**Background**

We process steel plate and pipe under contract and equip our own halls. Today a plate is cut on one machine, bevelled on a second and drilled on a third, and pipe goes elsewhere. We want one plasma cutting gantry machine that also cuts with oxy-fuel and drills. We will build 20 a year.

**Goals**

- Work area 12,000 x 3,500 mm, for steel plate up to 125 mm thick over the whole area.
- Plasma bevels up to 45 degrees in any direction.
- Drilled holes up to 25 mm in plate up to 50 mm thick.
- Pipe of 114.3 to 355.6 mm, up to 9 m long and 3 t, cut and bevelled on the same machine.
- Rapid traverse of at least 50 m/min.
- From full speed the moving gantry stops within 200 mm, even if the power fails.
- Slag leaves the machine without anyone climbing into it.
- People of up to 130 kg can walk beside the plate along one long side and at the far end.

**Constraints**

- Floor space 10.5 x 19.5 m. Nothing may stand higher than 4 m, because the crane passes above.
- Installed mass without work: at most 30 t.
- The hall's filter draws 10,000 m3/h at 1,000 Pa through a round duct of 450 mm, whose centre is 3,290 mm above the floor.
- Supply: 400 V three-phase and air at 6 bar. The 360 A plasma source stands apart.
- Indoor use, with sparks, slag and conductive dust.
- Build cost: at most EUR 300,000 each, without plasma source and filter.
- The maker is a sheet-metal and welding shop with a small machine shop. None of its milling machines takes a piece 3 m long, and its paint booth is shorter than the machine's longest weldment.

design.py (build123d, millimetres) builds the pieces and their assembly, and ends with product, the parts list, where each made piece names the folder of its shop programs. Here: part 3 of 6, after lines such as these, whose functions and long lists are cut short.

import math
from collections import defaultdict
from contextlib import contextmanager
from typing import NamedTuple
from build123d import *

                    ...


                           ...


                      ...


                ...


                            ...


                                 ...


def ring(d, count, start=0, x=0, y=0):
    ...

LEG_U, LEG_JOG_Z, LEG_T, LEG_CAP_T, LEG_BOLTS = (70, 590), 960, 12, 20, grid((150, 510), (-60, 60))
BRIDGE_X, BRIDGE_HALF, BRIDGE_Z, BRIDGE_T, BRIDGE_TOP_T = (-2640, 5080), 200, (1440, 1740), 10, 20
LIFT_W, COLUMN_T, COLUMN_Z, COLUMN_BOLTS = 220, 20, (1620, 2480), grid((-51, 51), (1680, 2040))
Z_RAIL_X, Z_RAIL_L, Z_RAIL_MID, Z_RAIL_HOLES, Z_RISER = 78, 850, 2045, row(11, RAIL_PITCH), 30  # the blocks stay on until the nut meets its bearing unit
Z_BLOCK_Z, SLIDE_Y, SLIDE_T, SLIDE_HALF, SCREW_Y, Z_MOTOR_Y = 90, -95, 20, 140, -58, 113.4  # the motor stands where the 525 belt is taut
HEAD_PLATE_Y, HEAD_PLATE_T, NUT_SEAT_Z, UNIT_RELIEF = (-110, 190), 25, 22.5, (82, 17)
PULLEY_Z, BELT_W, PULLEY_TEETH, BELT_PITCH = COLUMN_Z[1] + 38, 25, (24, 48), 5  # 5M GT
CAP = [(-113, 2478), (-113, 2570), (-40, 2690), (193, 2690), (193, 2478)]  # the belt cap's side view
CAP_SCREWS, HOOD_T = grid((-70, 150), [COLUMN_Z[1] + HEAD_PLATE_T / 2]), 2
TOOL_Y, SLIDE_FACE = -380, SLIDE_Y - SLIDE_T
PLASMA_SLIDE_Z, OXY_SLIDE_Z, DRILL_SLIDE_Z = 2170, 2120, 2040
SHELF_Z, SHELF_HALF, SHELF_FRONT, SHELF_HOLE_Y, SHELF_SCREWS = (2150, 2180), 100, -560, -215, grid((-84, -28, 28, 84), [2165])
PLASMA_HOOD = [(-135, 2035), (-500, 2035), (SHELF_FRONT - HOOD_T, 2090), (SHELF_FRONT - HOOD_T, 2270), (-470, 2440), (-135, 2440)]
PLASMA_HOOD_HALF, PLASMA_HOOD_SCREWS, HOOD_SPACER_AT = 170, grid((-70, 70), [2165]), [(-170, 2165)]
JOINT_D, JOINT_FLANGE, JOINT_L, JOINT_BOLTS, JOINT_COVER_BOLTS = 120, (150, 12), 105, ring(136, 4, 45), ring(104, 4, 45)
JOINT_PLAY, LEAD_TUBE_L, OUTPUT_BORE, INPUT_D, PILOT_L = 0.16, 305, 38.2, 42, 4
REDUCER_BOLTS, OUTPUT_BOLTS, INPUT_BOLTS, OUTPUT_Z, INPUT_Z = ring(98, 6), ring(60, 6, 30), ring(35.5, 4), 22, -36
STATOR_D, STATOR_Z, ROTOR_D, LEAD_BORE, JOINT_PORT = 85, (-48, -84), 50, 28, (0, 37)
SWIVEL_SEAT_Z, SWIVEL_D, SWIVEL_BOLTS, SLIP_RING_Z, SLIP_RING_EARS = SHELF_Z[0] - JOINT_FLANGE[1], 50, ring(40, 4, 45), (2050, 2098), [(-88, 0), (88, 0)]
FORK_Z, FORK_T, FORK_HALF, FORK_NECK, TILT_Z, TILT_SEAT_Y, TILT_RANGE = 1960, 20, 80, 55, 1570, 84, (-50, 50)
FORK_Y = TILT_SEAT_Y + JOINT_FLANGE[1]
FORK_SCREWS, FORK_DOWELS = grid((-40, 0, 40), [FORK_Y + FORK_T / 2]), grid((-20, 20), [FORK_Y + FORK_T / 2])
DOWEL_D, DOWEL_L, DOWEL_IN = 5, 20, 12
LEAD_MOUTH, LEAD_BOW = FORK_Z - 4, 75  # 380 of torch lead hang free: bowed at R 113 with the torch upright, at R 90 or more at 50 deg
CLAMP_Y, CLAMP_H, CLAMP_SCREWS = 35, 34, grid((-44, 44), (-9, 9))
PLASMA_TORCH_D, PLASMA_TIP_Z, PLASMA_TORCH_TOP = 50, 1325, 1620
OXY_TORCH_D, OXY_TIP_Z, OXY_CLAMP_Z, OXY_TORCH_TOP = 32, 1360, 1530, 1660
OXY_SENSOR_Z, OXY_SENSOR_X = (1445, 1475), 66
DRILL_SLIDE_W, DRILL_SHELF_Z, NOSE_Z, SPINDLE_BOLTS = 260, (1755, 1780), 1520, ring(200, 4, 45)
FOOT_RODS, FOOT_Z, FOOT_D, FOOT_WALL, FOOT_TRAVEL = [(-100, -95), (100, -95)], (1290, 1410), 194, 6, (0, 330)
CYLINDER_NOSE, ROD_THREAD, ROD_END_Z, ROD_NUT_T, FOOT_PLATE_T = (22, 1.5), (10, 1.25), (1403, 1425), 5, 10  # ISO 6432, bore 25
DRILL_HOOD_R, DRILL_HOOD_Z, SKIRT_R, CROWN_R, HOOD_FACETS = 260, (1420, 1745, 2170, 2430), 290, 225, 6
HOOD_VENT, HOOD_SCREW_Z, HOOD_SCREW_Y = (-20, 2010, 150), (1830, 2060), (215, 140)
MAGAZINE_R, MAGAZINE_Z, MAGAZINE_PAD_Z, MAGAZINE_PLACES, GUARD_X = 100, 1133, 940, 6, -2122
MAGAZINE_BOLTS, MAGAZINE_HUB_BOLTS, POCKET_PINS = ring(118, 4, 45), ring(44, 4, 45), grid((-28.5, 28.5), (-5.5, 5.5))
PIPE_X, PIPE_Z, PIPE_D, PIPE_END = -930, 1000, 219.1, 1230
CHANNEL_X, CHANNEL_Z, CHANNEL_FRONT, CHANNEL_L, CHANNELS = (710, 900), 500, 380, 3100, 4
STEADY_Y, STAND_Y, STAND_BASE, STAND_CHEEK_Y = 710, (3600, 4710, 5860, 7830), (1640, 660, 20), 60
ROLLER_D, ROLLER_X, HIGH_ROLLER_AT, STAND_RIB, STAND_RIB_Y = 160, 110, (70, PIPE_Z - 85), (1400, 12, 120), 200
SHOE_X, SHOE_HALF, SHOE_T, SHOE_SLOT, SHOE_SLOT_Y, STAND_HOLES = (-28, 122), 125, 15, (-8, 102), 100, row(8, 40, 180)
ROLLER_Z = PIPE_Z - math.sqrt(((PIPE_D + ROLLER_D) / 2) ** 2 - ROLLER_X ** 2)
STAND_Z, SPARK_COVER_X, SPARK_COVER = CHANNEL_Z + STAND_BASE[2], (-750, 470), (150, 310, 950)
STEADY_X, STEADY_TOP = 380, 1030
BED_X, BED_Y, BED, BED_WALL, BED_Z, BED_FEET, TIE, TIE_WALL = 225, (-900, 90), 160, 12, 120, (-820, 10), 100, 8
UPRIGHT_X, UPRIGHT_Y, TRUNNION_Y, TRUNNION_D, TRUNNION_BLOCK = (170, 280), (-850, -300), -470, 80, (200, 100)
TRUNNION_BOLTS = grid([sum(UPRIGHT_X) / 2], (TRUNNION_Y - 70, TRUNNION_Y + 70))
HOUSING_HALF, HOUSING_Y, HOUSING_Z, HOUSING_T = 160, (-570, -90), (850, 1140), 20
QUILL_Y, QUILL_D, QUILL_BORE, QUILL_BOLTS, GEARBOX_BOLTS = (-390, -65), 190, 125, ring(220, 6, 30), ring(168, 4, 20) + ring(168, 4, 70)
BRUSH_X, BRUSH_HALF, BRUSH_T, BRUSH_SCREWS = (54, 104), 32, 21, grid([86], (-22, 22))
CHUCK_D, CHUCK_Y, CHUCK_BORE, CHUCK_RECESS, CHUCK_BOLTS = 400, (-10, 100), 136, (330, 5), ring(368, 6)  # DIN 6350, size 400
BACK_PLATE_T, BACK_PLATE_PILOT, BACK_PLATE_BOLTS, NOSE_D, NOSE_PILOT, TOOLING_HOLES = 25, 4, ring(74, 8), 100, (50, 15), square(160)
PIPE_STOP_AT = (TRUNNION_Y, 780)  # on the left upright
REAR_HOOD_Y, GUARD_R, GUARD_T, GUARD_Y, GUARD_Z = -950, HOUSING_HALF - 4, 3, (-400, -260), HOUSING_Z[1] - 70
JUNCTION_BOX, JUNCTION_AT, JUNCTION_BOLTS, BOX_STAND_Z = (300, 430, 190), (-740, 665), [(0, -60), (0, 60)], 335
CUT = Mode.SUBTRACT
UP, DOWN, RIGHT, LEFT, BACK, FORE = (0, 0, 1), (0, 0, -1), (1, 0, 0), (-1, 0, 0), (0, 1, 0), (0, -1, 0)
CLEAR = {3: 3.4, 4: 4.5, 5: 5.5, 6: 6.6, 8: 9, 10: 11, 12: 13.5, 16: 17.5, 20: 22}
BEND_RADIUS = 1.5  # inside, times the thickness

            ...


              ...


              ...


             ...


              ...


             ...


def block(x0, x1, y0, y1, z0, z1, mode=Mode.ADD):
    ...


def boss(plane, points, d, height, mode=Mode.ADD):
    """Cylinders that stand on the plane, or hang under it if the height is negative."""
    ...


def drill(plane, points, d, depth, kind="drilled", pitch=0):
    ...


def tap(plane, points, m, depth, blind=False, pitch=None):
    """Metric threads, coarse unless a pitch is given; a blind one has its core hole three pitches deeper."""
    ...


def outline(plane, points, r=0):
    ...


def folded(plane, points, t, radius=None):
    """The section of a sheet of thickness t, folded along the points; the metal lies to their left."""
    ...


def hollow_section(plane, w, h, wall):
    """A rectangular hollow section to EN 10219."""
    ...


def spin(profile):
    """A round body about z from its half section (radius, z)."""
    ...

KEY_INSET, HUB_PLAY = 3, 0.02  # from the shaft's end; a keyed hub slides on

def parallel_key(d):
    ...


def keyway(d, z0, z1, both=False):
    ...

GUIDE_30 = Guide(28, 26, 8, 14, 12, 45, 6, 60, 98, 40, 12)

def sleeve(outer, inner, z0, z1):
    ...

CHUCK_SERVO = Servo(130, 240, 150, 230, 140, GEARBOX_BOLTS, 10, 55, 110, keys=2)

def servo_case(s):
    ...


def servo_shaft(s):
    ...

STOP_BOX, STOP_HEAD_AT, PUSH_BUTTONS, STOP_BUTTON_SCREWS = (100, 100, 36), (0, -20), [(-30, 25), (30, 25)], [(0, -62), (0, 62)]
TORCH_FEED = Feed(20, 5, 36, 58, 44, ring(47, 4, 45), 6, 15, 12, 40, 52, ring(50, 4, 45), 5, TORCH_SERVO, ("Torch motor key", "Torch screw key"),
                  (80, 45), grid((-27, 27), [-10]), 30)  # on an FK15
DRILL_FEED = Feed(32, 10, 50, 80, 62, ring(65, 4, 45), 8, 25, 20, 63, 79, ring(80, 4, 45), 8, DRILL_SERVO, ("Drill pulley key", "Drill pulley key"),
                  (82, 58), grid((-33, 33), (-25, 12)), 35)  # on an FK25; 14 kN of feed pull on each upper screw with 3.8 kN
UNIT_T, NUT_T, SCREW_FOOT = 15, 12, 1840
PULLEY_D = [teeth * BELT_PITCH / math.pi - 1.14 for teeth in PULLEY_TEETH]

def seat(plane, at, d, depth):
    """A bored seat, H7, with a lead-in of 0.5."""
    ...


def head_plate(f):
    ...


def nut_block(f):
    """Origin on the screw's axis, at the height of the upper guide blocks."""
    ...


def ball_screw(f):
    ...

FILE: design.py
def ball_nut(f):
    z = NUT_SEAT_Z
    with BuildPart() as p:
        boss(top(z), [(0, 0)], f.nut_flange, NUT_T)
        block(-f.nut_flange, f.nut_flange, -f.nut_flats / 2, f.nut_flats / 2, z, z + NUT_T, Mode.INTERSECT)
        boss(top(z), [(0, 0)], f.nut_d, -2 * f.d)
        drill(top(z + NUT_T), [(0, 0)], f.d + 0.2, 2 * f.d + NUT_T)
        drill(top(z + NUT_T), f.nut_bolts, CLEAR[f.nut_screw], NUT_T)
    return p.part


def bearing_unit(f):
    z = COLUMN_Z[1]
    with BuildPart() as p:
        block(-f.unit_side / 2, f.unit_side / 2, -f.unit_side / 2, f.unit_side / 2, z - UNIT_T, z)
        chamfer(p.edges().filter_by(Axis.Z), 3)
        boss(top(z), [(0, 0)], f.unit_d, HEAD_PLATE_T - 2)
        drill(under(z - UNIT_T), [(0, 0)], f.journal + 12.1, UNIT_T + HEAD_PLATE_T)
        drill(under(z - UNIT_T), f.unit_bolts, CLEAR[f.unit_screw], UNIT_T)
    return p.part


def bearing_unit_core(f):
    """The inner rings of the angular-contact pair, with their lock nut."""
    return sleeve(f.journal + 12, f.journal - 0.02, COLUMN_Z[1] - UNIT_T, PULLEY_Z - 5)


def pulley(k, bore):
    r, inner = PULLEY_D[k] / 2, (bore + HUB_PLAY) / 2
    with BuildPart() as p:
        spin([(inner, -3), (r + 3, -3), (r + 3, -1), (r, -1), (r, BELT_W + 1), (r + 3, BELT_W + 1), (r + 3, BELT_W + 3), (inner, BELT_W + 3)])
        keyway(bore, -3, BELT_W + 3)
        tap(front(-r), [(0, BELT_W / 2)], 6, r - inner + 1)
        boss(top(-1), ring(2 * r - 1, PULLEY_TEETH[k]), 3, BELT_W + 2, CUT)
    return p.part


def make_timing_belt():
    """Origin at the screw's pulley; its teeth are left off."""
    span = Z_MOTOR_Y - SCREW_Y
    with BuildPart() as p:
        with BuildSketch():
            for back, mode in ((1.8, Mode.ADD), (0.02, CUT)):
                small, large = (d / 2 + back for d in PULLEY_D)
                sin = (large - small) / span
                cos = math.sqrt(1 - sin ** 2)
                with BuildLine():
                    a = ThreePointArc((-large * cos, large * sin), (0, -large), (large * cos, large * sin))
                    b = ThreePointArc((small * cos, span + small * sin), (0, span + small), (-small * cos, span + small * sin))
                    Line(a @ 1, b @ 0)
                    Line(b @ 1, a @ 0)
                make_face(mode=mode)
        extrude(amount=BELT_W)
    return p.part


def make_torch_head_plate():
    return head_plate(TORCH_FEED)


def make_torch_nut_block():
    return nut_block(TORCH_FEED)


def make_torch_ball_screw():
    return ball_screw(TORCH_FEED)


def make_torch_ball_nut():
    return ball_nut(TORCH_FEED)


def make_torch_bearing_unit():
    return bearing_unit(TORCH_FEED)


def make_torch_bearing_core():
    return bearing_unit_core(TORCH_FEED)


def make_torch_lift_motor():
    return servo_case(TORCH_FEED.servo)


def make_torch_lift_motor_shaft():
    return servo_shaft(TORCH_FEED.servo)


def make_torch_motor_pulley():
    return pulley(0, TORCH_FEED.servo.shaft)


def make_torch_screw_pulley():
    return pulley(1, TORCH_FEED.end)


def make_torch_motor_key():
    return parallel_key(TORCH_FEED.servo.shaft)


def make_torch_screw_key():
    return parallel_key(TORCH_FEED.end)


def make_drill_pulley_key():
    return parallel_key(DRILL_FEED.end)


def make_drill_head_plate():
    return head_plate(DRILL_FEED)


def make_drill_nut_block():
    return nut_block(DRILL_FEED)


def make_drill_ball_screw():
    return ball_screw(DRILL_FEED)


def make_drill_ball_nut():
    return ball_nut(DRILL_FEED)


def make_drill_bearing_unit():
    return bearing_unit(DRILL_FEED)


def make_drill_bearing_core():
    return bearing_unit_core(DRILL_FEED)


def make_drill_lift_motor():
    return servo_case(DRILL_FEED.servo)


def make_drill_lift_motor_shaft():
    return servo_shaft(DRILL_FEED.servo)


def make_drill_motor_pulley():
    return pulley(0, DRILL_FEED.servo.shaft)


def make_drill_screw_pulley():
    return pulley(1, DRILL_FEED.end)


def hood_side(profile, screws=()):
    with BuildPart() as p:
        extrude(outline(right(0), profile, 4), HOOD_T / 2, both=True)
        if screws:
            drill(right(HOOD_T / 2), screws, CLEAR[5], HOOD_T)
    return p.part


def make_belt_cap():
    with BuildPart() as p:
        extrude(folded(right(0), CAP[::-1], HOOD_T), LIFT_W / 2, both=True)
    return p.part


def make_belt_cap_side():
    return hood_side(CAP, CAP_SCREWS)


def slide_screws(z): return [at for x, dz in grid((-Z_RAIL_X, Z_RAIL_X), (-Z_BLOCK_Z, Z_BLOCK_Z)) for at in square(GUIDE_30.holes, x, z + dz)]
def nut_screws(z, f=TORCH_FEED): return shifted(f.block_screws, 0, z + Z_BLOCK_Z)


def make_plasma_slide():
    z = PLASMA_SLIDE_Z
    with BuildPart() as p:
        extrude(outline(front(SLIDE_Y), both_sides([(LIFT_W / 2, z - SLIDE_HALF), (LIFT_W / 2, z + SLIDE_HALF)]), 8), SLIDE_T)
        drill(front(SLIDE_FACE), slide_screws(z) + nut_screws(z) + SHELF_SCREWS, CLEAR[8], SLIDE_T)
    return p.part


def make_oxy_slide():
    z = OXY_SLIDE_Z
    with BuildPart() as p:
        extrude(outline(front(SLIDE_Y), both_sides([(55, OXY_CLAMP_Z - 40), (55, z - 330), (LIFT_W / 2, z - SLIDE_HALF), (LIFT_W / 2, z + SLIDE_HALF)]), 8), SLIDE_T)
        drill(front(SLIDE_FACE), slide_screws(z) + nut_screws(z), CLEAR[8], SLIDE_T)
        tap(front(SLIDE_FACE), [(x, OXY_CLAMP_Z + dz) for x, dz in CLAMP_SCREWS], 6, SLIDE_T)
    return p.part


def make_drill_slide():
    z = DRILL_SLIDE_Z
    with BuildPart() as p:
        block(-DRILL_SLIDE_W / 2, DRILL_SLIDE_W / 2, SLIDE_FACE, SLIDE_Y, DRILL_SHELF_Z[0] - 20, z + SLIDE_HALF)
        drill(front(SLIDE_FACE), slide_screws(z) + nut_screws(z, DRILL_FEED), CLEAR[8], SLIDE_T)
    return p.part


def make_thrust_ledge():
    """On the drill slide's back; the nut block pushes the drill down through it."""
    w, h = DRILL_FEED.block
    z = DRILL_SLIDE_Z + Z_BLOCK_Z + NUT_SEAT_Z - h
    with BuildPart() as p:
        block(-w / 2, w / 2, SLIDE_Y, SLIDE_Y + 10, z - 25, z)
    return p.part


# ---------------------------------------------------------------- bevel head
def make_head_shelf():
    with BuildPart() as p:
        extrude(outline(top(SHELF_Z[0]), both_sides([(SHELF_HALF, SHELF_FRONT), (SHELF_HALF, SLIDE_FACE)]), 6), SHELF_Z[1] - SHELF_Z[0])
        plane, t = under(SHELF_Z[0]), SHELF_Z[1] - SHELF_Z[0]
        seat(plane, (0, -TOOL_Y), JOINT_D + JOINT_PLAY, t)
        drill(plane, [(0, -SHELF_HOLE_Y)], 110, t)  # saves weight and passes the cables
        tap(plane, [(x, y - TOOL_Y) for x, y in JOINT_BOLTS], 6, t)
        tap(plane, [(x, y - TOOL_Y) for x, y in SLIP_RING_EARS], 5, t)
        tap(rear(SLIDE_FACE), SHELF_SCREWS, 8, 22, blind=True)
        tap(front(SHELF_FRONT), PLASMA_HOOD_SCREWS, 5, 12, blind=True)
        tap(right(SHELF_HALF), HOOD_SPACER_AT, 5, 12, blind=True)
        tap(left(-SHELF_HALF), flip_x(HOOD_SPACER_AT), 5, 12, blind=True)
    return p.part


def make_hood_spacer():
    length = PLASMA_HOOD_HALF - SHELF_HALF
    with BuildPart() as p:
        with BuildSketch():
            RegularPolygon(5, 6, major_radius=False)
        extrude(amount=length)
        boss(top(0), [(0, 0)], 5, -8)
        tap(top(length), [(0, 0)], 5, 12)
    return p.part


def make_plasma_hood():
    with BuildPart() as p:
        extrude(folded(right(0), PLASMA_HOOD[::-1], HOOD_T), PLASMA_HOOD_HALF, both=True)
        with BuildSketch(top(PLASMA_HOOD[0][1] - 1)), Locations((0, TOOL_Y + 200)):
            SlotOverall(480, 80, rotation=90)  # the swivel shaft below, the torch lead above
        extrude(amount=PLASMA_HOOD[-1][1] - PLASMA_HOOD[0][1] + 2, mode=CUT)
        drill(front(SHELF_FRONT - HOOD_T), PLASMA_HOOD_SCREWS, CLEAR[5], HOOD_T)
    return p.part


def make_plasma_hood_side():
    return hood_side(PLASMA_HOOD, HOOD_SPACER_AT)


JOINT_R, FLANGE_R = JOINT_D / 2, JOINT_FLANGE[0] / 2
JOINT_HOUSING = [(43.52, 0), (FLANGE_R - 0.5, 0), (FLANGE_R, -0.5), (FLANGE_R, -JOINT_FLANGE[1]), (JOINT_R, -JOINT_FLANGE[1]), (JOINT_R, 1 - JOINT_L), (JOINT_R - 1, -JOINT_L), (43.02, -JOINT_L),
                 (42.52, 0.5 - JOINT_L), (42.52, STATOR_Z[0]), (40, STATOR_Z[0]), (40, -32), (43.02, -32), (43.02, -0.5)]
JOINT_COVER = [(33, -97), (42, -97), (42.48, -97.5), (42.48, -JOINT_L), (JOINT_R, -JOINT_L), (JOINT_R, -116), (JOINT_R - 1, -117), (18, -117), (18, -113), (29.5, -113), (29.5, -110), (32.49, -110), (32.49, -97.5)]
INPUT_SEAT, OUTPUT_PILOT = INPUT_D / 2 + 0.02, OUTPUT_BORE / 2 - 0.02  # what is screwed to the reducer is centred by these radii
ROTOR_SHAFT = [(15, INPUT_Z), (INPUT_SEAT, INPUT_Z), (INPUT_SEAT, INPUT_Z + PILOT_L - 0.5), (INPUT_SEAT + 0.5, INPUT_Z + PILOT_L), (26.5, INPUT_Z + PILOT_L), (27, INPUT_Z + PILOT_L - 0.5), (27, -52),
               (ROTOR_D / 2, -52), (ROTOR_D / 2, -110.5), (ROTOR_D / 2 - 0.5, -111), (21.5, -111), (21.5, INPUT_Z - 5), (15, INPUT_Z - 5)]
SWIVEL_TOP = SWIVEL_SEAT_Z - OUTPUT_Z
SWIVEL_SHAFT = [(LEAD_BORE / 2, FORK_Z + FORK_T - 4), (SWIVEL_D / 2 - 0.5, FORK_Z + FORK_T - 4), (SWIVEL_D / 2, FORK_Z + FORK_T - 3.5), (SWIVEL_D / 2, SWIVEL_TOP - 8), (36, SWIVEL_TOP - 8),
                (36, SWIVEL_TOP - 0.5), (35.5, SWIVEL_TOP), (OUTPUT_PILOT, SWIVEL_TOP), (OUTPUT_PILOT, SWIVEL_TOP + PILOT_L - 0.5), (OUTPUT_PILOT - 0.5, SWIVEL_TOP + PILOT_L),
                (LEAD_BORE / 2, SWIVEL_TOP + PILOT_L)]


def make_joint_housing():
    with BuildPart() as p:
        spin(JOINT_HOUSING)
        drill(top(0), JOINT_BOLTS, CLEAR[6], JOINT_FLANGE[1])
        tap(top(0), REDUCER_BOLTS, 4, 12, blind=True)
        tap(under(-JOINT_L), JOINT_COVER_BOLTS, 4, 10, blind=True)
    return p.part


def make_joint_cover():
    with BuildPart() as p:
        spin(JOINT_COVER)
        drill(under(-117), JOINT_COVER_BOLTS, CLEAR[4], 12)
        drill(under(-117), [JOINT_PORT], 6.5, 20)  # the motor's and encoder's cable
    return p.part


def make_rotor_shaft():
    with BuildPart() as p:
        spin(ROTOR_SHAFT)
        drill(top(INPUT_Z), INPUT_BOLTS, CLEAR[3], 5)
    return p.part


def make_reducer_housing():
    with BuildPart() as p:
        spin([(21.1, -28), (42.5, -28), (43, -27.5), (43, 0), (55, 0), (55, 10), (43, 10), (43, 20), (36.1, 20), (36.1, 8), (21.1, 8)])
        drill(top(10), REDUCER_BOLTS, CLEAR[4], 10)
    return p.part


def make_reducer_output():
    with BuildPart() as p:
        spin([(OUTPUT_BORE / 2, 8.1), (36, 8.1), (36, OUTPUT_Z), (OUTPUT_BORE / 2, OUTPUT_Z)])
        tap(top(OUTPUT_Z), OUTPUT_BOLTS, 5, 10)
    return p.part


def make_reducer_input():
    with BuildPart() as p:
        spin([(15, INPUT_Z), (INPUT_D / 2, INPUT_Z), (INPUT_D / 2, 8), (19, 8), (19, 16), (15, 16)])
        tap(under(INPUT_Z), INPUT_BOLTS, 3, 7)
    return p.part


def make_joint_stator():
    return sleeve(STATOR_D, 61, *STATOR_Z[::-1])


def make_joint_rotor():
    return sleeve(60, ROTOR_D + 0.04, -80, -52)


def make_encoder_ring():
    return sleeve(62, ROTOR_D + 0.04, -93.5, -89)


def make_encoder_head():
    with BuildPart() as p:
        spin([(27, -97), (41, -97), (41, -94.5), (27, -94.5)])
        drill(under(-97), [JOINT_PORT], 6.5, 2.5)
    return p.part


def make_rotor_bearing_outer():
    return sleeve(65, 56.1, -110, -103)


def make_rotor_bearing_inner():
    return sleeve(56, ROTOR_D - 0.02, -110, -103)


def make_swivel_shaft():
    with BuildPart() as p:
        spin(SWIVEL_SHAFT)
        drill(top(SWIVEL_TOP), OUTPUT_BOLTS, CLEAR[5], 8)
        tap(under(SWIVEL_SHAFT[0][1]), SWIVEL_BOLTS, 5, 12, blind=True)
    return p.part


def make_lead_tube():
    """Turns with the swivel shaft, and keeps the torch lead off the rotor and the bore's edges."""
    return sleeve(LEAD_BORE - 0.1, LEAD_BORE - 3, LEAD_MOUTH, LEAD_MOUTH + LEAD_TUBE_L)


def make_slip_ring():
    z0, z1 = SLIP_RING_Z
    with BuildPart() as p:
        boss(top(z0 + 12), [(0, 0)], 100, z1 - z0 - 12)
        block(-88, 88, -8, 8, z1 - 8, z1)
        boss(top(z1 - 8), SLIP_RING_EARS, 16, SHELF_Z[0] - z1 + 8)
        drill(top(z1), [(0, 0)], 64.2, z1 - z0)
        drill(top(SHELF_Z[0]), SLIP_RING_EARS, CLEAR[5], SHELF_Z[0] - z1 + 8)
    return p.part


def make_slip_ring_rotor():
    with BuildPart() as p:
        add(sleeve(64, SWIVEL_D + 0.1, *SLIP_RING_Z))
        tap(front(-32), [(0, SLIP_RING_Z[0] + 6)], 6, 8)
    return p.part


def make_fork_top():
    y = FORK_Y + FORK_T
    with BuildPart() as p:
        extrude(outline(top(FORK_Z), both_sides([(22, -42), (42, -20), (FORK_NECK, y)]), 6), FORK_T)
        seat(top(FORK_Z + FORK_T), (0, 0), SWIVEL_D + 0.04, 4)
        drill(top(FORK_Z + FORK_T), [(0, 0)], LEAD_BORE, FORK_T)
        drill(top(FORK_Z + FORK_T), SWIVEL_BOLTS, CLEAR[5], FORK_T)
        drill(top(FORK_Z + FORK_T), FORK_SCREWS, CLEAR[6], FORK_T)
        drill(top(FORK_Z + FORK_T), FORK_DOWELS, DOWEL_D + 0.02, FORK_T, "reamed")
    return p.part


def make_fork_side():
    """A long arm behind the torch lead, which leaves the lead room to bend."""
    rise = FORK_Z - TILT_Z
    lean = math.atan2(rise, FORK_NECK) - math.acos(FORK_HALF / math.hypot(rise, FORK_NECK))
    x, z = FORK_HALF * math.cos(lean), TILT_Z + FORK_HALF * math.sin(lean)
    with BuildPart() as p:
        with BuildSketch(front(FORK_Y)):
            with BuildLine():
                Polyline((x, z), (FORK_NECK, FORK_Z), (-FORK_NECK, FORK_Z), (-x, z))
                ThreePointArc((-x, z), (0, TILT_Z - FORK_HALF), (x, z))
            make_face()
        extrude(amount=-FORK_T)
        seat(front(FORK_Y), (0, TILT_Z), JOINT_D + JOINT_PLAY, FORK_T)
        tap(front(FORK_Y), [(x, TILT_Z + z) for x, z in JOINT_BOLTS], 6, FORK_T)
        tap(top(FORK_Z), FORK_SCREWS, 6, 18, blind=True)
        drill(top(FORK_Z), FORK_DOWELS, DOWEL_D - 0.02, DOWEL_IN + 2, "dowelled")
    return p.part


def make_collision_mount():
    """Magnetic breakaway seat with a switch; origin as for the joint that it sits on."""
    face = TILT_SEAT_Y - CLAMP_Y
    with BuildPart() as p:
        spin([(0, OUTPUT_Z - PILOT_L), (OUTPUT_PILOT - 0.5, OUTPUT_Z - PILOT_L), (OUTPUT_PILOT, OUTPUT_Z - PILOT_L + 0.5), (OUTPUT_PILOT, OUTPUT_Z), (40, OUTPUT_Z),
              (52, OUTPUT_Z + 6), (52, face - 12), (50, face - 11), (52, face - 10), (52, face), (0, face)])
        drill(top(face), OUTPUT_BOLTS, CLEAR[5], face - OUTPUT_Z)
        drill(top(face), OUTPUT_BOLTS, 10, face - OUTPUT_Z - 8)
        tap(top(face), CLAMP_SCREWS, 6, 12)
    return p.part


CLAMP_BASE, CLAMP_EAR, CLAMP_SLIT = 16, 16, 2
def pinch_y(d): return -d / 2 - 17


def clamp_section(d):
    with BuildSketch() as section:
        Circle(d / 2 + 9)
        with Locations((0, CLAMP_Y - CLAMP_BASE / 2)):
            Rectangle(104, CLAMP_BASE)
        Rectangle(d + 18, CLAMP_Y, align=(Align.CENTER, Align.MIN))
        Rectangle(2 * CLAMP_EAR, 10 - pinch_y(d), align=(Align.CENTER, Align.MAX))
        fillet([v for v in section.vertices() if abs(v.X) < 50 and 1 < abs(v.Y)], 6.5)
    return section.sketch


def torch_clamp(d):
    """A slit collar for a torch shank of diameter d; origin on the torch's axis."""
    with BuildPart() as p:
        extrude(clamp_section(d), CLAMP_H / 2, both=True)
        seat(top(CLAMP_H / 2), (0, 0), d + 0.04, CLAMP_H)
        block(-CLAMP_SLIT / 2, CLAMP_SLIT / 2, pinch_y(d) - 11, 0, -CLAMP_H / 2, CLAMP_H / 2, CUT)
        drill(rear(CLAMP_Y), CLAMP_SCREWS, CLEAR[6], CLAMP_BASE)
        drill(right(CLAMP_EAR), [(pinch_y(d), 0)], CLEAR[6], CLAMP_EAR - CLAMP_SLIT / 2)
        tap(left(-CLAMP_EAR), [(-pinch_y(d), 0)], 6, CLAMP_EAR - CLAMP_SLIT / 2)
    return p.part


def make_plasma_clamp():
    return torch_clamp(PLASMA_TORCH_D)


def make_oxy_clamp():
    return torch_clamp(OXY_TORCH_D)


def make_plasma_torch():
    """Its mounting sleeve is the standard 50; the torch floats in it on bearings, so that the lead never winds up. Its cap finds the plate by ohmic contact."""
    r, z = PLASMA_TORCH_D / 2, PLASMA_TIP_Z
    with BuildPart() as p:
        spin([(0, z), (5, z), (14, z + 22), (20, z + 30), (22, z + 75), (r, z + 80), (r, z + 110), (r - 2, z + 112), (r, z + 114), (r, PLASMA_TORCH_TOP - 20), (17, PLASMA_TORCH_TOP - 15), (17, PLASMA_TORCH_TOP), (0, PLASMA_TORCH_TOP)])
    return p.part


def make_oxy_torch():
    """Its shank is the standard 32; valves and flashback arrestors on top."""
    r, z = OXY_TORCH_D / 2, OXY_TIP_Z
    with BuildPart() as p:
        spin([(0, z), (4, z), (8, z + 35), (14, z + 38), (14, z + 60), (r, z + 62), (r, OXY_TORCH_TOP - 70), (0, OXY_TORCH_TOP - 70)])
        block(-50, 50, -18, 18, OXY_TORCH_TOP - 70, OXY_TORCH_TOP - 40)
        boss(top(OXY_TORCH_TOP - 40), OXY_INLETS, 22, 70)
        boss(front(-18), [(x, OXY_TORCH_TOP - 55) for x, _ in OXY_INLETS], 24, 25)
    return p.part


OXY_INLETS = grid((-34, 0, 34), [0])

def make_oxy_sensor():
    """A collar on the torch's shank: on the right the height sensor with its ring round the nozzle, on the left the igniter."""
    (z0, z1), x, r = OXY_SENSOR_Z, OXY_SENSOR_X, OXY_TORCH_D / 2
    with BuildPart() as p:
        block(-x - 10, x + 10, -r - 8, r + 8, z0, z1)
        boss(top(z0), [(x, 0)], 16, OXY_TIP_Z + 5 - z0)
        block(30, x + 8, -5, 5, OXY_TIP_Z + 2, OXY_TIP_Z + 5)
        spin([(22, OXY_TIP_Z + 2), (35, OXY_TIP_Z + 2), (35, OXY_TIP_Z + 5), (22, OXY_TIP_Z + 5)])
        boss(top(z0), [(-x, 0)], 12, OXY_TIP_Z + 12 - z0)
        boss(right(-x), [(0, OXY_TIP_Z + 18)], 4, x - 10)
        drill(top(z1), [(0, 0)], OXY_TORCH_D + 0.1, z1 - z0)
        tap(front(-r - 8), [(0, (z0 + z1) / 2)], 6, 9)
    return p.part


# ---------------------------------------------------------------- drill
def make_drill_shelf():
    t = DRILL_SHELF_Z[1] - DRILL_SHELF_Z[0]
    with BuildPart() as p:
        extrude(outline(top(DRILL_SHELF_Z[0]), both_sides([(DRILL_SLIDE_W / 2 - 20, -130), (DRILL_SLIDE_W / 2, -110), (DRILL_SLIDE_W / 2, SLIDE_FACE - TOOL_Y)])), t)
        drill(top(DRILL_SHELF_Z[1]), [(0, 0)], 151, t)
        tap(top(DRILL_SHELF_Z[1]), SPINDLE_BOLTS, 12, t)
        tap(top(DRILL_SHELF_Z[1]), FOOT_RODS, CYLINDER_NOSE[0], t, pitch=CYLINDER_NOSE[1])
    return p.part


def make_drill_gusset():
    y, z = SLIDE_FACE - TOOL_Y, DRILL_SHELF_Z[1]
    with BuildPart() as p:
        extrude(outline(right(0), [(y - 15, z), (y, z + 15), (y, z + 330), (y - 30, z + 330), (-40, z + 30), (-40, z)]), 5, both=True)
    return p.part


TAPER = [(0, 90), (9.5, 90), (9.5, 83), (7, 80), (7, 65.4), (12.7, 65.4), (22.225, 0)]  # steep taper 40 with its pull stud


def make_drill_spindle():
    z = DRILL_SHELF_Z[1]
    with BuildPart() as p:
        spin([(50.1, NOSE_Z + 10), (70, NOSE_Z + 10), (75, NOSE_Z + 15), (75, z), (114, z), (114, z + 25), (85, z + 25), (85, z + 400), (60, z + 410), (60, z + 480), (0, z + 480), (0, z), (50.1, z)])
        boss(rear(80), [(0, z + 340)], 60, 40)  # terminal box
        drill(top(z + 25), SPINDLE_BOLTS, CLEAR[12], 25)
    return p.part


def make_drill_spindle_shaft():
    with BuildPart() as p:
        spin([(0, NOSE_Z + 92), (12.69, NOSE_Z + 92), (12.69, NOSE_Z + TAPER[-2][1]), (TAPER[-1][0] - 0.01, NOSE_Z), (48, NOSE_Z), (50, NOSE_Z + 2), (50, DRILL_SHELF_Z[1] - 0.1), (0, DRILL_SHELF_Z[1] - 0.1)])
        for side in (-1, 1):
            extrude(outline(right(side * 30), both_sides([(6.95, NOSE_Z - 8), (7.95, NOSE_Z - 7), (7.95, NOSE_Z)])), 6, both=True)  # drive dogs
    return p.part


def make_drill_tool():
    """A drill in its holder; z = 0 is the gauge line."""
    with BuildPart() as p:
        spin([*TAPER, (22.225, -2), (31.5, -2), (31.5, -10), (27, -13), (27, -16), (31.5, -19), (31.5, -25), (24, -25), (24, -90), (20, -95), (10, -95), (10, -204), (0, -210)])
        for side in (-1, 1):
            block(side * 22.8, side * 32, -8.05, 8.05, -25, -2, CUT)  # for the spindle's dogs above and the magazine's pins below, DIN 69871
    return p.part


def make_foot_cylinder():
    with BuildPart() as p:
        spin([(5.1, -22), (CYLINDER_NOSE[0] / 2, -22), (CYLINDER_NOSE[0] / 2, 0), (17, 0), (17, 30), (14, 30), (14, 400), (17, 400), (17, 430), (0, 430), (0, 405), (5.1, 405)])
    return p.part


def make_foot_cylinder_rod():
    z = ROD_END_Z[0] - DRILL_SHELF_Z[1]
    with BuildPart() as p:
        boss(top(z), [(0, 0)], ROD_THREAD[0], 60 - z)
    return p.part


def make_rod_nut():
    with BuildPart() as p:
        with BuildSketch():
            RegularPolygon(8, 6, major_radius=False)
            Circle(ROD_THREAD[0] / 2, mode=CUT)
        extrude(amount=ROD_NUT_T)
    return p.part


def make_foot_plate():
    with BuildPart() as p:
        with BuildSketch(top(FOOT_Z[1])):
            Circle(FOOT_D / 2 + 10)
            for x, y in FOOT_RODS:
                with Locations((x / 2, y / 2)):
                    SlotCenterToCenter(math.hypot(x, y), 34, rotation=math.degrees(math.atan2(y, x)))
        extrude(amount=FOOT_PLATE_T)
        drill(top(FOOT_Z[1] + FOOT_PLATE_T), [(0, 0)], 165, FOOT_PLATE_T)
        drill(top(FOOT_Z[1] + FOOT_PLATE_T), FOOT_RODS, CLEAR[10], FOOT_PLATE_T)
    return p.part


def make_foot_sleeve():
    """Presses the plate down round the drill."""
    return sleeve(FOOT_D, FOOT_D - 2 * FOOT_WALL, *FOOT_Z)


def hood_plan(r, back):
    """The drill hood from above: a half round in facets, with straight sides."""
    half = 180 / HOOD_FACETS / 2
    reach = r / math.cos(math.radians(half))
    return [(-r, back), *[(reach * math.cos(a), reach * math.sin(a)) for a in (math.radians(180 + half + 2 * half * k) for k in range(HOOD_FACETS))], (r, back)]


def facet_shell(plans, t):
    """Sheet folded between two open plans, each (plane, function that gives its points at an inset)."""
    with BuildPart() as p:
        for inset, mode in ((0, Mode.ADD), (t, CUT)):
            with BuildPart(mode=Mode.PRIVATE) as solid:
                corners = [[plane.from_local_coords(at) for at in plan(inset)] for plane, plan in plans]
                near, far = corners
                facets = [(near[k - 1], near[k], far[k], far[k - 1]) for k in range(len(near))]
                add(Solid(Shell([Face(Wire.make_polygon(c)) for c in (near, far, *facets)])).fix())
                folds = [solid.edges().sort_by_distance((a + b) / 2)[0] for a, b in list(zip(*corners))[1:-1]]
                fillet(folds, (BEND_RADIUS + 1) * t - inset)
            add(solid.part, mode=mode)
    return p.part


def hood_tier(r0, r1, z0, z1):
    return facet_shell([(top(z), lambda inset, r=r: hood_plan(r - inset, HOOD_BACK + inset)) for r, z in ((r0, z0), (r1, z1))], HOOD_T)


HOOD_BACK, SPINDLE_LEAD_Y = -TOOL_Y - 2, 195


def make_drill_hood():
    with BuildPart() as p:
        extrude(folded(top(DRILL_HOOD_Z[1]), hood_plan(DRILL_HOOD_R, HOOD_BACK), HOOD_T), DRILL_HOOD_Z[2] - DRILL_HOOD_Z[1])
        drill(right(DRILL_HOOD_R), [(HOOD_VENT[0] + 50, HOOD_VENT[1])], HOOD_VENT[2], HOOD_T)
        drill(left(-DRILL_HOOD_R), grid([-HOOD_SCREW_Y[0]], HOOD_SCREW_Z), CLEAR[5], HOOD_T)
        drill(right(DRILL_HOOD_R), grid([HOOD_SCREW_Y[1]], HOOD_SCREW_Z), CLEAR[5], HOOD_T)
    return p.part


def make_drill_hood_skirt():
    return hood_tier(SKIRT_R, DRILL_HOOD_R, *DRILL_HOOD_Z[:2])


def make_drill_hood_crown():
    return hood_tier(DRILL_HOOD_R, CROWN_R, *DRILL_HOOD_Z[2:])


def make_drill_hood_lid():
    with BuildPart() as p:
        extrude(outline(top(DRILL_HOOD_Z[3]), hood_plan(CROWN_R, HOOD_BACK - 130), 5), HOOD_T)
        with BuildSketch(top(DRILL_HOOD_Z[3])), Locations((0, SPINDLE_LEAD_Y)):
            SlotOverall(140, 50)
        extrude(amount=HOOD_T, mode=CUT)
    return p.part


def make_magazine_pad():
    """On the left foot; origin on the magazine's axis, as for the pieces that follow."""
    with BuildPart() as p:
        extrude(outline(top(MAGAZINE_PAD_Z - 10), both_sides([(90, -90), (90, 90)]), 10), 10)
        tap(top(MAGAZINE_PAD_Z), MAGAZINE_BOLTS, 6, 10)
    return p.part


def make_magazine_drive():
    z = MAGAZINE_PAD_Z
    with BuildPart() as p:
        spin([(0, z), (66, z), (66, z + 8), (45, z + 8), (45, MAGAZINE_Z - 5), (30.1, MAGAZINE_Z - 5), (30.1, MAGAZINE_Z - 40), (0, MAGAZINE_Z - 40)])
        drill(top(z + 8), MAGAZINE_BOLTS, CLEAR[6], 8)
    return p.part


def make_magazine_drive_flange():
    with BuildPart() as p:
        boss(top(MAGAZINE_Z), [(0, 0)], 60, -39.9)
        tap(top(MAGAZINE_Z), MAGAZINE_HUB_BOLTS, 6, 12)
    return p.part


MAGAZINE_T, POCKETS = 12, [Rot(0, 0, 360 * k / MAGAZINE_PLACES) * Pos(0, -MAGAZINE_R) for k in range(MAGAZINE_PLACES)]
MAGAZINE_POCKETS = [tuple(pocket.position)[:2] for pocket in POCKETS]
MAGAZINE_PINS = [tuple((pocket * Pos(*at)).position)[:2] for pocket in POCKETS for at in POCKET_PINS]


def make_magazine_disc():
    """Two pins stand in each drive slot of a stored holder, and keep it within 0.1 deg of where the oriented spindle's dogs come down."""
    with BuildPart() as p:
        boss(top(MAGAZINE_Z), [(0, 0)], 2 * MAGAZINE_R + 80, MAGAZINE_T)
        drill(top(MAGAZINE_Z + MAGAZINE_T), MAGAZINE_POCKETS, 49, MAGAZINE_T)
        drill(top(MAGAZINE_Z + MAGAZINE_T), MAGAZINE_PINS, DOWEL_D - 0.02, MAGAZINE_T, "reamed")
        drill(top(MAGAZINE_Z + MAGAZINE_T), MAGAZINE_HUB_BOLTS, CLEAR[6], MAGAZINE_T)
    return p.part


def make_magazine_guard():
    """Keeps the sparks off the tools; y from the bridge's middle."""
    with BuildPart() as p:
        extrude(folded(top(LEG_JOG_Z), [(GUARD_X - 40, -790), (GUARD_X, -790), (GUARD_X, -BRIDGE_HALF), (GUARD_X - 60, -BRIDGE_HALF)], 4), 320)
    return p.part


# ---------------------------------------------------------------- pipe station
def make_channel_wall():
    with BuildPart() as p:
        extrude(folded(front(0), [(CHANNEL_X[1], CHANNEL_Z), (CHANNEL_X[0], CHANNEL_Z), (CHANNEL_X[0], 0), (CHANNEL_X[0] + 100, 0)], 8), CHANNEL_L / 2, both=True)
    return p.part


def make_stand_base():
    with BuildPart() as p:
        extrude(outline(top(CHANNEL_Z), both_sides([(STAND_BASE[0] / 2, -STAND_BASE[1] / 2), (STAND_BASE[0] / 2, STAND_BASE[1] / 2)]), 20), STAND_BASE[2])
        tap(top(STAND_Z), both_sides(grid(STAND_HOLES, (-SHOE_SLOT_Y, SHOE_SLOT_Y))), 16, STAND_BASE[2])
    return p.part


def make_stand_rib():
    """Stiffens the base, and keeps it between the channel's walls."""
    length, t, h = STAND_RIB
    with BuildPart() as p:
        extrude(outline(front(0), both_sides([(length / 4, CHANNEL_Z - h), (length / 2, CHANNEL_Z - h / 3), (length / 2, CHANNEL_Z)])), t / 2, both=True)
    return p.part


def make_roller_shoe():
    """Slides across the base to suit the pipe; origin under the roller, as for the cheeks."""
    with BuildPart() as p:
        block(*SHOE_X, -SHOE_HALF, SHOE_HALF, STAND_Z, STAND_Z + SHOE_T)
        with BuildSketch(top(STAND_Z)), Locations(*grid([sum(SHOE_SLOT) / 2], (-SHOE_SLOT_Y, SHOE_SLOT_Y))):
            SlotCenterToCenter(SHOE_SLOT[1] - SHOE_SLOT[0], CLEAR[16])
        extrude(amount=SHOE_T, mode=CUT)
    return p.part


def make_stand_cheek():
    """The roller sits in the lower hole for pipe of 190 to 400, and in the upper one for 100 to 190."""
    (x0, x1), (x, z), foot = SHOE_X, HIGH_ROLLER_AT, STAND_Z + SHOE_T
    with BuildPart() as p:
        extrude(outline(front(0), [(x0, foot), (x0, ROLLER_Z + 12), (x - 18, z + 28), (x + 28, z + 28), (x1, z - 35), (x1, foot)]), 6, both=True)
        drill(front(-6), [(0, ROLLER_Z), HIGH_ROLLER_AT], 20.5, 12)
    return p.part


def make_pipe_roller():
    w = STAND_CHEEK_Y - 8
    with BuildPart() as p:
        spin([(18.1, -w), (ROLLER_D / 2 - 4, -w), (ROLLER_D / 2, 4 - w), (ROLLER_D / 2, w - 4), (ROLLER_D / 2 - 4, w), (18.1, w)])
    return p.part


def make_pipe_roller_bush():
    return sleeve(36, 20.2, 6 - STAND_CHEEK_Y, STAND_CHEEK_Y - 6)


def make_roller_nut():
    with BuildPart() as p:
        with BuildSketch():
            RegularPolygon(15, 6, major_radius=False)
            Circle(10, mode=CUT)
        extrude(amount=18)
    return p.part


def make_foot_nut():
    return make_roller_nut()


def make_spark_cover():
    top_half, foot_half, z = SPARK_COVER
    with BuildPart() as p:
        extrude(folded(right(SPARK_COVER_X[0]), both_sides([(foot_half, STAND_Z), (foot_half, STAND_Z + 40), (top_half, z)]), 3), SPARK_COVER_X[1] - SPARK_COVER_X[0])
    return p.part


STEADY_SIDE = [(200, STAND_Z), (200, STEADY_TOP - 110), (120, STEADY_TOP)]


def make_steady_wrap():
    """The steady's two guard posts keep the pipe on its rollers while the crane sets it down."""
    with BuildPart() as p:
        extrude(folded(right(0), both_sides(STEADY_SIDE), 6), 35, both=True)
    return p.part


def make_steady_side():
    with BuildPart() as p:
        extrude(outline(right(0), both_sides(STEADY_SIDE)), 3, both=True)
    return p.part


def make_bed_beam():
    with BuildPart() as p:
        extrude(hollow_section(Plane((0, BED_Y[0], BED_Z + BED / 2), LEFT, BACK), BED, BED, BED_WALL), BED_Y[1] - BED_Y[0])
        tap(under(BED_Z), grid([0], [-y for y in BED_FEET]), 20, BED_WALL)
    return p.part


def make_bed_cap():
    with BuildPart() as p:
        with BuildSketch(front(0)), Locations((0, BED_Z + BED / 2)):
            RectangleRounded(BED - 8, BED - 8, 2 * BED_WALL - 4)
        extrude(amount=2, both=True)
        drill(front(-2), [(0, BED_Z + 30)], 6, 4)  # vent
    return p.part


def make_bed_tie():
    with BuildPart() as p:
        extrude(hollow_section(Plane((0, 0, BED_Z + BED / 2), BACK, RIGHT), TIE, TIE, TIE_WALL), BED_X - BED / 2, both=True)
    return p.part


def make_levelling_foot():
    with BuildPart() as p:
        spin([(0, -BED_Z), (60, -BED_Z), (60, 12 - BED_Z), (18, 30 - BED_Z), (18, 45 - BED_Z), (10, 45 - BED_Z), (10, 40), (0, 40)])
        boss(top(-BED_Z), [(-46, 0), (46, 0)], CLEAR[12], 30, CUT)  # for the anchors
    return p.part


BED_TOP, SADDLE_BLOCK_Z = BED_Z + BED, PIPE_Z - TRUNNION_BLOCK[1]
UPRIGHT_SIDE = [(UPRIGHT_Y[0], BED_TOP), (UPRIGHT_Y[1], BED_TOP), (TRUNNION_Y + TRUNNION_BLOCK[0] / 2, SADDLE_BLOCK_Z), (TRUNNION_Y - TRUNNION_BLOCK[0] / 2, SADDLE_BLOCK_Z)]


def make_upright_side():
    with BuildPart() as p:
        extrude(outline(right(0), UPRIGHT_SIDE), 5, both=True)
        tap(right(5), shifted(STOP_BUTTON_SCREWS, *PIPE_STOP_AT), 5, 10)
    return p.part


def upright_edge(foot, head):
    """Closes the upright between its sides."""
    along = (Vector(head) - Vector(foot)).normalized()
    a, b = Vector(foot) + along * 12, Vector(head) - along * 12
    inward = Vector(-along.Y, along.X) * math.copysign(8, foot[0] - TRUNNION_Y)
    with BuildPart() as p:
        extrude(outline(right(0), [(v.X, v.Y) for v in (a, b, b + inward, a + inward)]), (UPRIGHT_X[1] - UPRIGHT_X[0]) / 2 - 10, both=True)
    return p.part


def make_upright_front():
    return upright_edge(UPRIGHT_SIDE[0], UPRIGHT_SIDE[3])


def make_upright_back():
    return upright_edge(UPRIGHT_SIDE[1], UPRIGHT_SIDE[2])


def trunnion_half(z0, z1):
    """Half of a split seat; origin on the trunnion's axis, in the upright's middle."""
    with BuildPart() as p:
        with BuildSketch(right(0)):
            with Locations((0, (z0 + z1) / 2)):
                Rectangle(TRUNNION_BLOCK[0], z1 - z0)
            Circle(TRUNNION_D / 2 + 0.02, mode=CUT)
        extrude(amount=(UPRIGHT_X[1] - UPRIGHT_X[0]) / 2, both=True)
        bolts = [(0, y - TRUNNION_Y) for _, y in TRUNNION_BOLTS]
        if z0 < 0:
            tap(top(z1), bolts, 16, 32, blind=True)
        else:
            drill(top(z1), bolts, CLEAR[16], z1 - z0)
    return p.part


def make_trunnion_seat():
    return trunnion_half(-TRUNNION_BLOCK[1], -1)


def make_trunnion_cap():
    return trunnion_half(1, 121)


TRUNNION = [(0, 0), (TRUNNION_D / 2 + 12, 0), (TRUNNION_D / 2 + 12, UPRIGHT_X[0] - HOUSING_HALF - 0.5), (TRUNNION_D / 2, UPRIGHT_X[0] - HOUSING_HALF - 0.5),
            (TRUNNION_D / 2, UPRIGHT_X[1] - HOUSING_HALF - 3), (TRUNNION_D / 2 - 1, UPRIGHT_X[1] - HOUSING_HALF - 2), (0, UPRIGHT_X[1] - HOUSING_HALF - 2)]


def make_trunnion():
    with BuildPart() as p:
        spin(TRUNNION)
    return p.part


MOTOR_HOOD_SCREWS = grid([HOUSING_Y[0] + 15], (HOUSING_Z[0] + 30, HOUSING_Z[1] - 90))


def make_housing_cheek():
    (y0, y1), (z0, z1) = HOUSING_Y, HOUSING_Z
    with BuildPart() as p:
        extrude(outline(right(0), [(y0, z0), (y1, z0), (y1, z1 - 70), (y0, z1 - 70)]), HOUSING_T / 2, both=True)
        tap(right(HOUSING_T / 2), MOTOR_HOOD_SCREWS, 5, HOUSING_T)
    return p.part


HOUSING_SECTION = both_sides([(HOUSING_HALF - HOUSING_T, HOUSING_Z[0]), (HOUSING_HALF - HOUSING_T, HOUSING_Z[1] - 60), (HOUSING_HALF - 75, HOUSING_Z[1])])


def make_housing_wall():
    with BuildPart() as p:
        extrude(outline(front(0), HOUSING_SECTION), HOUSING_T)
        drill(rear(0), [(0, PIPE_Z)], QUILL_D + 1, HOUSING_T)
        tap(rear(0), [(x, PIPE_Z + z) for x, z in QUILL_BOLTS], 12, HOUSING_T)
    return p.part


def make_housing_roof():
    x, z = HOUSING_HALF - 72, HOUSING_Z[1] + 3
    with BuildPart() as p:
        extrude(folded(front(GUARD_Y[1]), both_sides([(HOUSING_HALF + 3, z - 120), (HOUSING_HALF + 3, z - 68), (x + 12, z)]), 3), GUARD_Y[1] - HOUSING_Y[1])
    return p.part


def make_housing_hump():
    """The round cover over the quill's rear end."""
    with BuildPart() as p:
        with BuildSketch(front(GUARD_Y[1] - GUARD_T)), Locations((0, GUARD_Z)):
            Circle(GUARD_R)
            Circle(GUARD_R - GUARD_T, mode=CUT)
            Rectangle(2 * GUARD_R, GUARD_R, align=(Align.CENTER, Align.MAX), mode=CUT)
        extrude(amount=GUARD_Y[1] - GUARD_Y[0] - 2 * GUARD_T)
    return p.part


def make_housing_hump_end():
    with BuildPart() as p:
        with BuildSketch(front(0)):
            with Locations((0, GUARD_Z)):
                Circle(GUARD_R)
                Rectangle(2 * GUARD_R, GUARD_R, align=(Align.CENTER, Align.MAX), mode=CUT)
            with Locations((0, PIPE_Z)):
                Circle(QUILL_D / 2 + 10, mode=CUT)
        extrude(amount=GUARD_T)
    return p.part


def make_gearbox_cover():
    """Carries the motor hood's line on to the hump, above the trunnions."""
    x, z = HOUSING_HALF + HOOD_T, HOUSING_Z[1] - 62
    with BuildPart() as p:
        extrude(folded(front(GUARD_Y[0]), both_sides([(x, z - 23), (x, z), (x - 75, z + 75)]), HOOD_T), GUARD_Y[0] - HOUSING_Y[0] - 41)
    return p.part


def make_motor_hood():
    """Over the chuck's motor: tall at the housing, and flat at its tail."""
    x, z = HOUSING_HALF + HOOD_T, HOUSING_Z[1] - 62

    def section(rise):
        return lambda inset: both_sides([(x - inset, HOUSING_Z[0] + 10 - inset), (x - inset, z - 0.4 * inset), (x - rise - 0.4 * inset, z + rise - inset)])

    with BuildPart() as p:
        add(facet_shell([(front(HOUSING_Y[0] + 40), section(75)), (front(REAR_HOOD_Y), section(20))], HOOD_T))
        drill(right(HOUSING_HALF + HOOD_T), MOTOR_HOOD_SCREWS, CLEAR[5], HOOD_T)
        drill(left(-HOUSING_HALF - HOOD_T), flip_x(MOTOR_HOOD_SCREWS), CLEAR[5], HOOD_T)
    return p.part


def make_motor_hood_end():
    x, z = HOUSING_HALF + 2, HOUSING_Z[1] - 62
    with BuildPart() as p:
        extrude(outline(front(REAR_HOOD_Y), both_sides([(x, HOUSING_Z[0] + 10), (x, z), (x - 20, z + 20)])), HOOD_T)
    return p.part


# the chuck's spindle: z runs along the pipe
CUP, BEARING_W, SPINDLE_R = 69.965, 28, 40  # taper roller bearings 30216, 80 x 140
FRONT_SEAT, REAR_SEAT = QUILL_Y[1] - 45, QUILL_Y[0] + 70
QUILL = [(70.5, QUILL_Y[0]), (QUILL_D / 2 - 1, QUILL_Y[0]), (QUILL_D / 2, QUILL_Y[0] + 1), (QUILL_D / 2, HOUSING_Y[1]), (125, HOUSING_Y[1]), (125, QUILL_Y[1] - 1), (124, QUILL_Y[1]), (70.5, QUILL_Y[1]),
         (CUP, QUILL_Y[1] - 0.5), (CUP, FRONT_SEAT), (QUILL_BORE / 2, FRONT_SEAT), (QUILL_BORE / 2, REAR_SEAT), (CUP, REAR_SEAT), (CUP, QUILL_Y[0] + 0.5)]
SPINDLE_TAIL, NUT_Z, SPINDLE_NOSE = QUILL_Y[0] + 15, REAR_SEAT - BEARING_W, CHUCK_Y[0] - BACK_PLATE_T + BACK_PLATE_PILOT
LOCK_NUT_T, SOCKET_R, SOCKET_L, SOCKET_KEYWAY = 18, CHUCK_SERVO.shaft / 2 + 0.01, 104, 96  # for the gearbox's shaft; its two keys bear 110 MPa at 1500 N m
PILOT_R, PILOT_END = NOSE_PILOT[0] / 2 - 0.015, SPINDLE_NOSE + NOSE_PILOT[1]
CHUCK_SPINDLE = [(SOCKET_R + 0.5, SPINDLE_TAIL), (SPINDLE_R - 1.5, SPINDLE_TAIL), (SPINDLE_R, SPINDLE_TAIL + 1.5), (SPINDLE_R, FRONT_SEAT + BEARING_W), (NOSE_D / 2, FRONT_SEAT + BEARING_W),
                 (NOSE_D / 2, SPINDLE_NOSE - 1), (NOSE_D / 2 - 1, SPINDLE_NOSE), (PILOT_R, SPINDLE_NOSE), (PILOT_R, PILOT_END - 1), (PILOT_R - 1, PILOT_END), (0, PILOT_END),
                 (0, SPINDLE_TAIL + SOCKET_L), (SOCKET_R, SPINDLE_TAIL + SOCKET_L), (SOCKET_R, SPINDLE_TAIL + 0.5)]
PLATE_FRONT, PLATE_SPIGOT = CHUCK_Y[0] + BACK_PLATE_PILOT, CHUCK_RECESS[0] - 0.04
LOCK_THREAD = (2 * SPINDLE_R, 2, SPINDLE_TAIL, NUT_Z + 3)  # M80 x 2


def make_quill():
    with BuildPart() as p:
        spin(QUILL)
        drill(top(QUILL_Y[1]), QUILL_BOLTS, CLEAR[12], QUILL_Y[1] - HOUSING_Y[1])
        tap(under(QUILL_Y[0]), GEARBOX_BOLTS, 10, 20, blind=True)
        tap(top(QUILL_Y[1]), BRUSH_SCREWS, 6, 12, blind=True)
    return p.part


def make_earth_brush():
    """Sprung brushes on the spindle's nose take the cutting current past the bearings."""
    z = QUILL_Y[1]
    with BuildPart() as p:
        block(*BRUSH_X, -BRUSH_HALF, BRUSH_HALF, z, z + BRUSH_T)
        block(0, BRUSH_X[0], 4 - BRUSH_HALF, BRUSH_HALF - 4, z + 2, z + BRUSH_T - 2)
        boss(top(z), [(0, 0)], NOSE_D + 0.02, BRUSH_T, CUT)
        drill(top(z + BRUSH_T), BRUSH_SCREWS, CLEAR[6], BRUSH_T)
        drill(top(z + BRUSH_T), BRUSH_SCREWS, 11, 6)
    return p.part


def make_chuck_spindle():
    with BuildPart() as p:
        spin(CHUCK_SPINDLE)
        keyway(CHUCK_SERVO.shaft, SPINDLE_TAIL, SPINDLE_TAIL + SOCKET_KEYWAY, both=True)
        tap(top(SPINDLE_NOSE), BACK_PLATE_BOLTS, 12, 24, blind=True)
    return p.part


def make_back_plate():
    """Centres the chuck by its DIN 6350 recess."""
    flange_t = BACK_PLATE_T - BACK_PLATE_PILOT
    with BuildPart() as p:
        boss(top(SPINDLE_NOSE), [(0, 0)], CHUCK_D, flange_t)
        boss(top(SPINDLE_NOSE), [(0, 0)], PLATE_SPIGOT, BACK_PLATE_T)
        seat(top(PLATE_FRONT), (0, 0), NOSE_PILOT[0], BACK_PLATE_T)
        drill(top(PLATE_FRONT), BACK_PLATE_BOLTS, CLEAR[12], BACK_PLATE_T)
        drill(under(SPINDLE_NOSE), CHUCK_BOLTS, CLEAR[16], BACK_PLATE_T)
        drill(top(PLATE_FRONT), TOOLING_HOLES, CLEAR[5], BACK_PLATE_T)  # they hold it on the mill
    return p.part


def make_chuck_key():
    return parallel_key(CHUCK_SERVO.shaft)


def make_bearing_cup():
    with BuildPart() as p:
        spin([(59, 0), (70, 0), (70, 22), (65.3, 22)])
    return p.part


def make_bearing_cone():
    """With its rollers."""
    with BuildPart() as p:
        spin([(SPINDLE_R - 0.01, 2), (59.5, 2), (65.2, 22), (52, BEARING_W), (SPINDLE_R - 0.01, BEARING_W)])
    return p.part


def make_shaft_seal():
    return sleeve(140, NOSE_D, QUILL_Y[1] - 13, QUILL_Y[1] - 1)


def make_lock_nut():
    with BuildPart() as p:
        add(sleeve(105, 2 * SPINDLE_R, NUT_Z - LOCK_NUT_T, NUT_Z))
        boss(top(NUT_Z), ring(105, 4), 8, -LOCK_NUT_T, CUT)
    return p.part


def make_chuck_motor():
    return servo_case(CHUCK_SERVO)


def make_chuck_motor_shaft():
    return servo_shaft(CHUCK_SERVO)


def make_pipe_chuck():
    z0, z1 = CHUCK_Y
    with BuildPart() as p:
        spin([(CHUCK_BORE / 2, z0), (CHUCK_D / 2 - 3, z0), (CHUCK_D / 2, z0 + 3), (CHUCK_D / 2, z0 + 35), (CHUCK_D / 2 - 2, z0 + 37), (CHUCK_D / 2, z0 + 39), (CHUCK_D / 2, z1 - 5), (CHUCK_D / 2 - 5, z1), (CHUCK_BORE / 2, z1)])
        drill(under(z0), [(0, 0)], *CHUCK_RECESS)
        tap(under(z0), CHUCK_BOLTS, 16, 24)
        with PolarLocations(0, 3, 90):
            add(Solid.extrude(outline(front(22), [(PIPE_D / 2, z1), (215, z1), (215, z1 + 25), (180, z1 + 25), (180, z1 + 50), (145, z1 + 50), (145, z1 + 75), (PIPE_D / 2, z1 + 75)]).face(), (0, -44, 0)))
    return p.part


def make_pipe():
    with BuildPart() as p:
        add(sleeve(PIPE_D, PIPE_D - 16, CHUCK_Y[1], PIPE_END + 100))
        split(bisect_by=Plane((0, 0, PIPE_END - 100), z_dir=(0.3, 0.6, 1)), keep=Keep.BOTTOM)  # a mitre that the torch has cut
    return p.part


def make_gas_point():
    """A shut-off valve and a regulator each for oxygen, fuel gas and air; for a plate, which is z = 0."""
    w, h, _ = JUNCTION_BOX
    with BuildPart() as p:
        block(-w / 2, w / 2, -h / 2, h / 2, 0, 20)
        for y in row(3, h / 3):
            block(-w / 2 + 20, w / 2 - 20, y - 18, y + 18, 20, 56)
            boss(top(56), [(-60, y)], 64, 60)
            block(40, 130, y - 8, y + 8, 56, 76)
        tap(under(0), JUNCTION_BOLTS, 8, 14)
    return p.part


def make_junction_box():
    """For a plate, which is z = 0."""
    w, h, deep = JUNCTION_BOX
    with BuildPart() as p:
        block(-w / 2, w / 2, -h / 2, h / 2, 0, deep)
        fillet(p.edges().filter_by(Axis.Z), 6)
        tap(under(0), JUNCTION_BOLTS, 8, 14)
    return p.part


def make_table_box():
    return make_junction_box()


def make_junction_bracket():
    """Origin as for the box."""
    with BuildPart() as p:
        block(-60, 60, BED_Z + 30 - JUNCTION_AT[1], 100, -8, 0)
        drill(top(0), JUNCTION_BOLTS, CLEAR[8], 8)
    return p.part


def make_box_stand():
    """Holds a terminal box off the floor; origin as for the box."""
    with BuildPart() as p:
        extrude(folded(right(0), [(100, 0), (-BOX_STAND_Z + 8, 0), (-BOX_STAND_Z + 8, 200)], 8), 60, both=True)
        drill(top(0), JUNCTION_BOLTS, CLEAR[8], 8)
    return p.part


# ---------------------------------------------------------------- assembly: each copy's place, body, joins and step
PLACES, BODIES, JOINS, STEPS, MOUNTED = defaultdict(list), defaultdict(list, frame=[]), [], [[]], []
JOINTS, COUPLES, DRIVES, CABLES, TOOLS = [], [], [], [], []
HOME, TURNED = Location(), Rot(0, 0, 180)


def point(place, at): return [round(v, 3) for v in (place * Pos(*at)).position]
def heading(place, way): return [round(v, 6) for v in (place * Pos(*way)).position - place.position]


def copy(piece, place, body="frame", **joins):
    """A new copy of the piece; joins: weld=[copies], press=[copies] and so on."""
    PLACES[piece].append(place)
    name = f"{piece}-{len(PLACES[piece])}"
    BODIES[body].append(name)
    JOINS.extend([name, other, kind] for kind, others in joins.items() for other in others)
    return name


def step(names, place, way, travel):
    STEPS[-1].append({"put": names, "from": heading(place, way), "travel": travel})
    return names


def put(piece, place=HOME, way=UP, travel=200, body="frame", **joins):
    """One copy in a step of its own; way is where it comes from, in the piece's own axes."""
    return step([copy(piece, place, body, **joins)], place, way, travel)[0]


def put_all(piece, places, way=UP, travel=200, body="frame", **joins):
    return step([copy(piece, place, body, **joins) for place in places], places[0], way, travel)


def screws(m, length, place, plane, points, body="frame", travel=None):
    """Cap screws whose heads bear on the plane."""
    return put_all(f"Screw M{m}x{length}", [place * plane.location * Pos(*p) for p in points], UP, travel or length + 5, body)


def unit(place, way, travel, *parts):
    """The fixed and the moving parts of a bought unit, each as (piece, body), put in together."""
    return step([copy(piece, place, body) for piece, body in parts], place, way, travel)


def join(kind, first, *others): JOINS.extend([first, other, kind] for other in others)
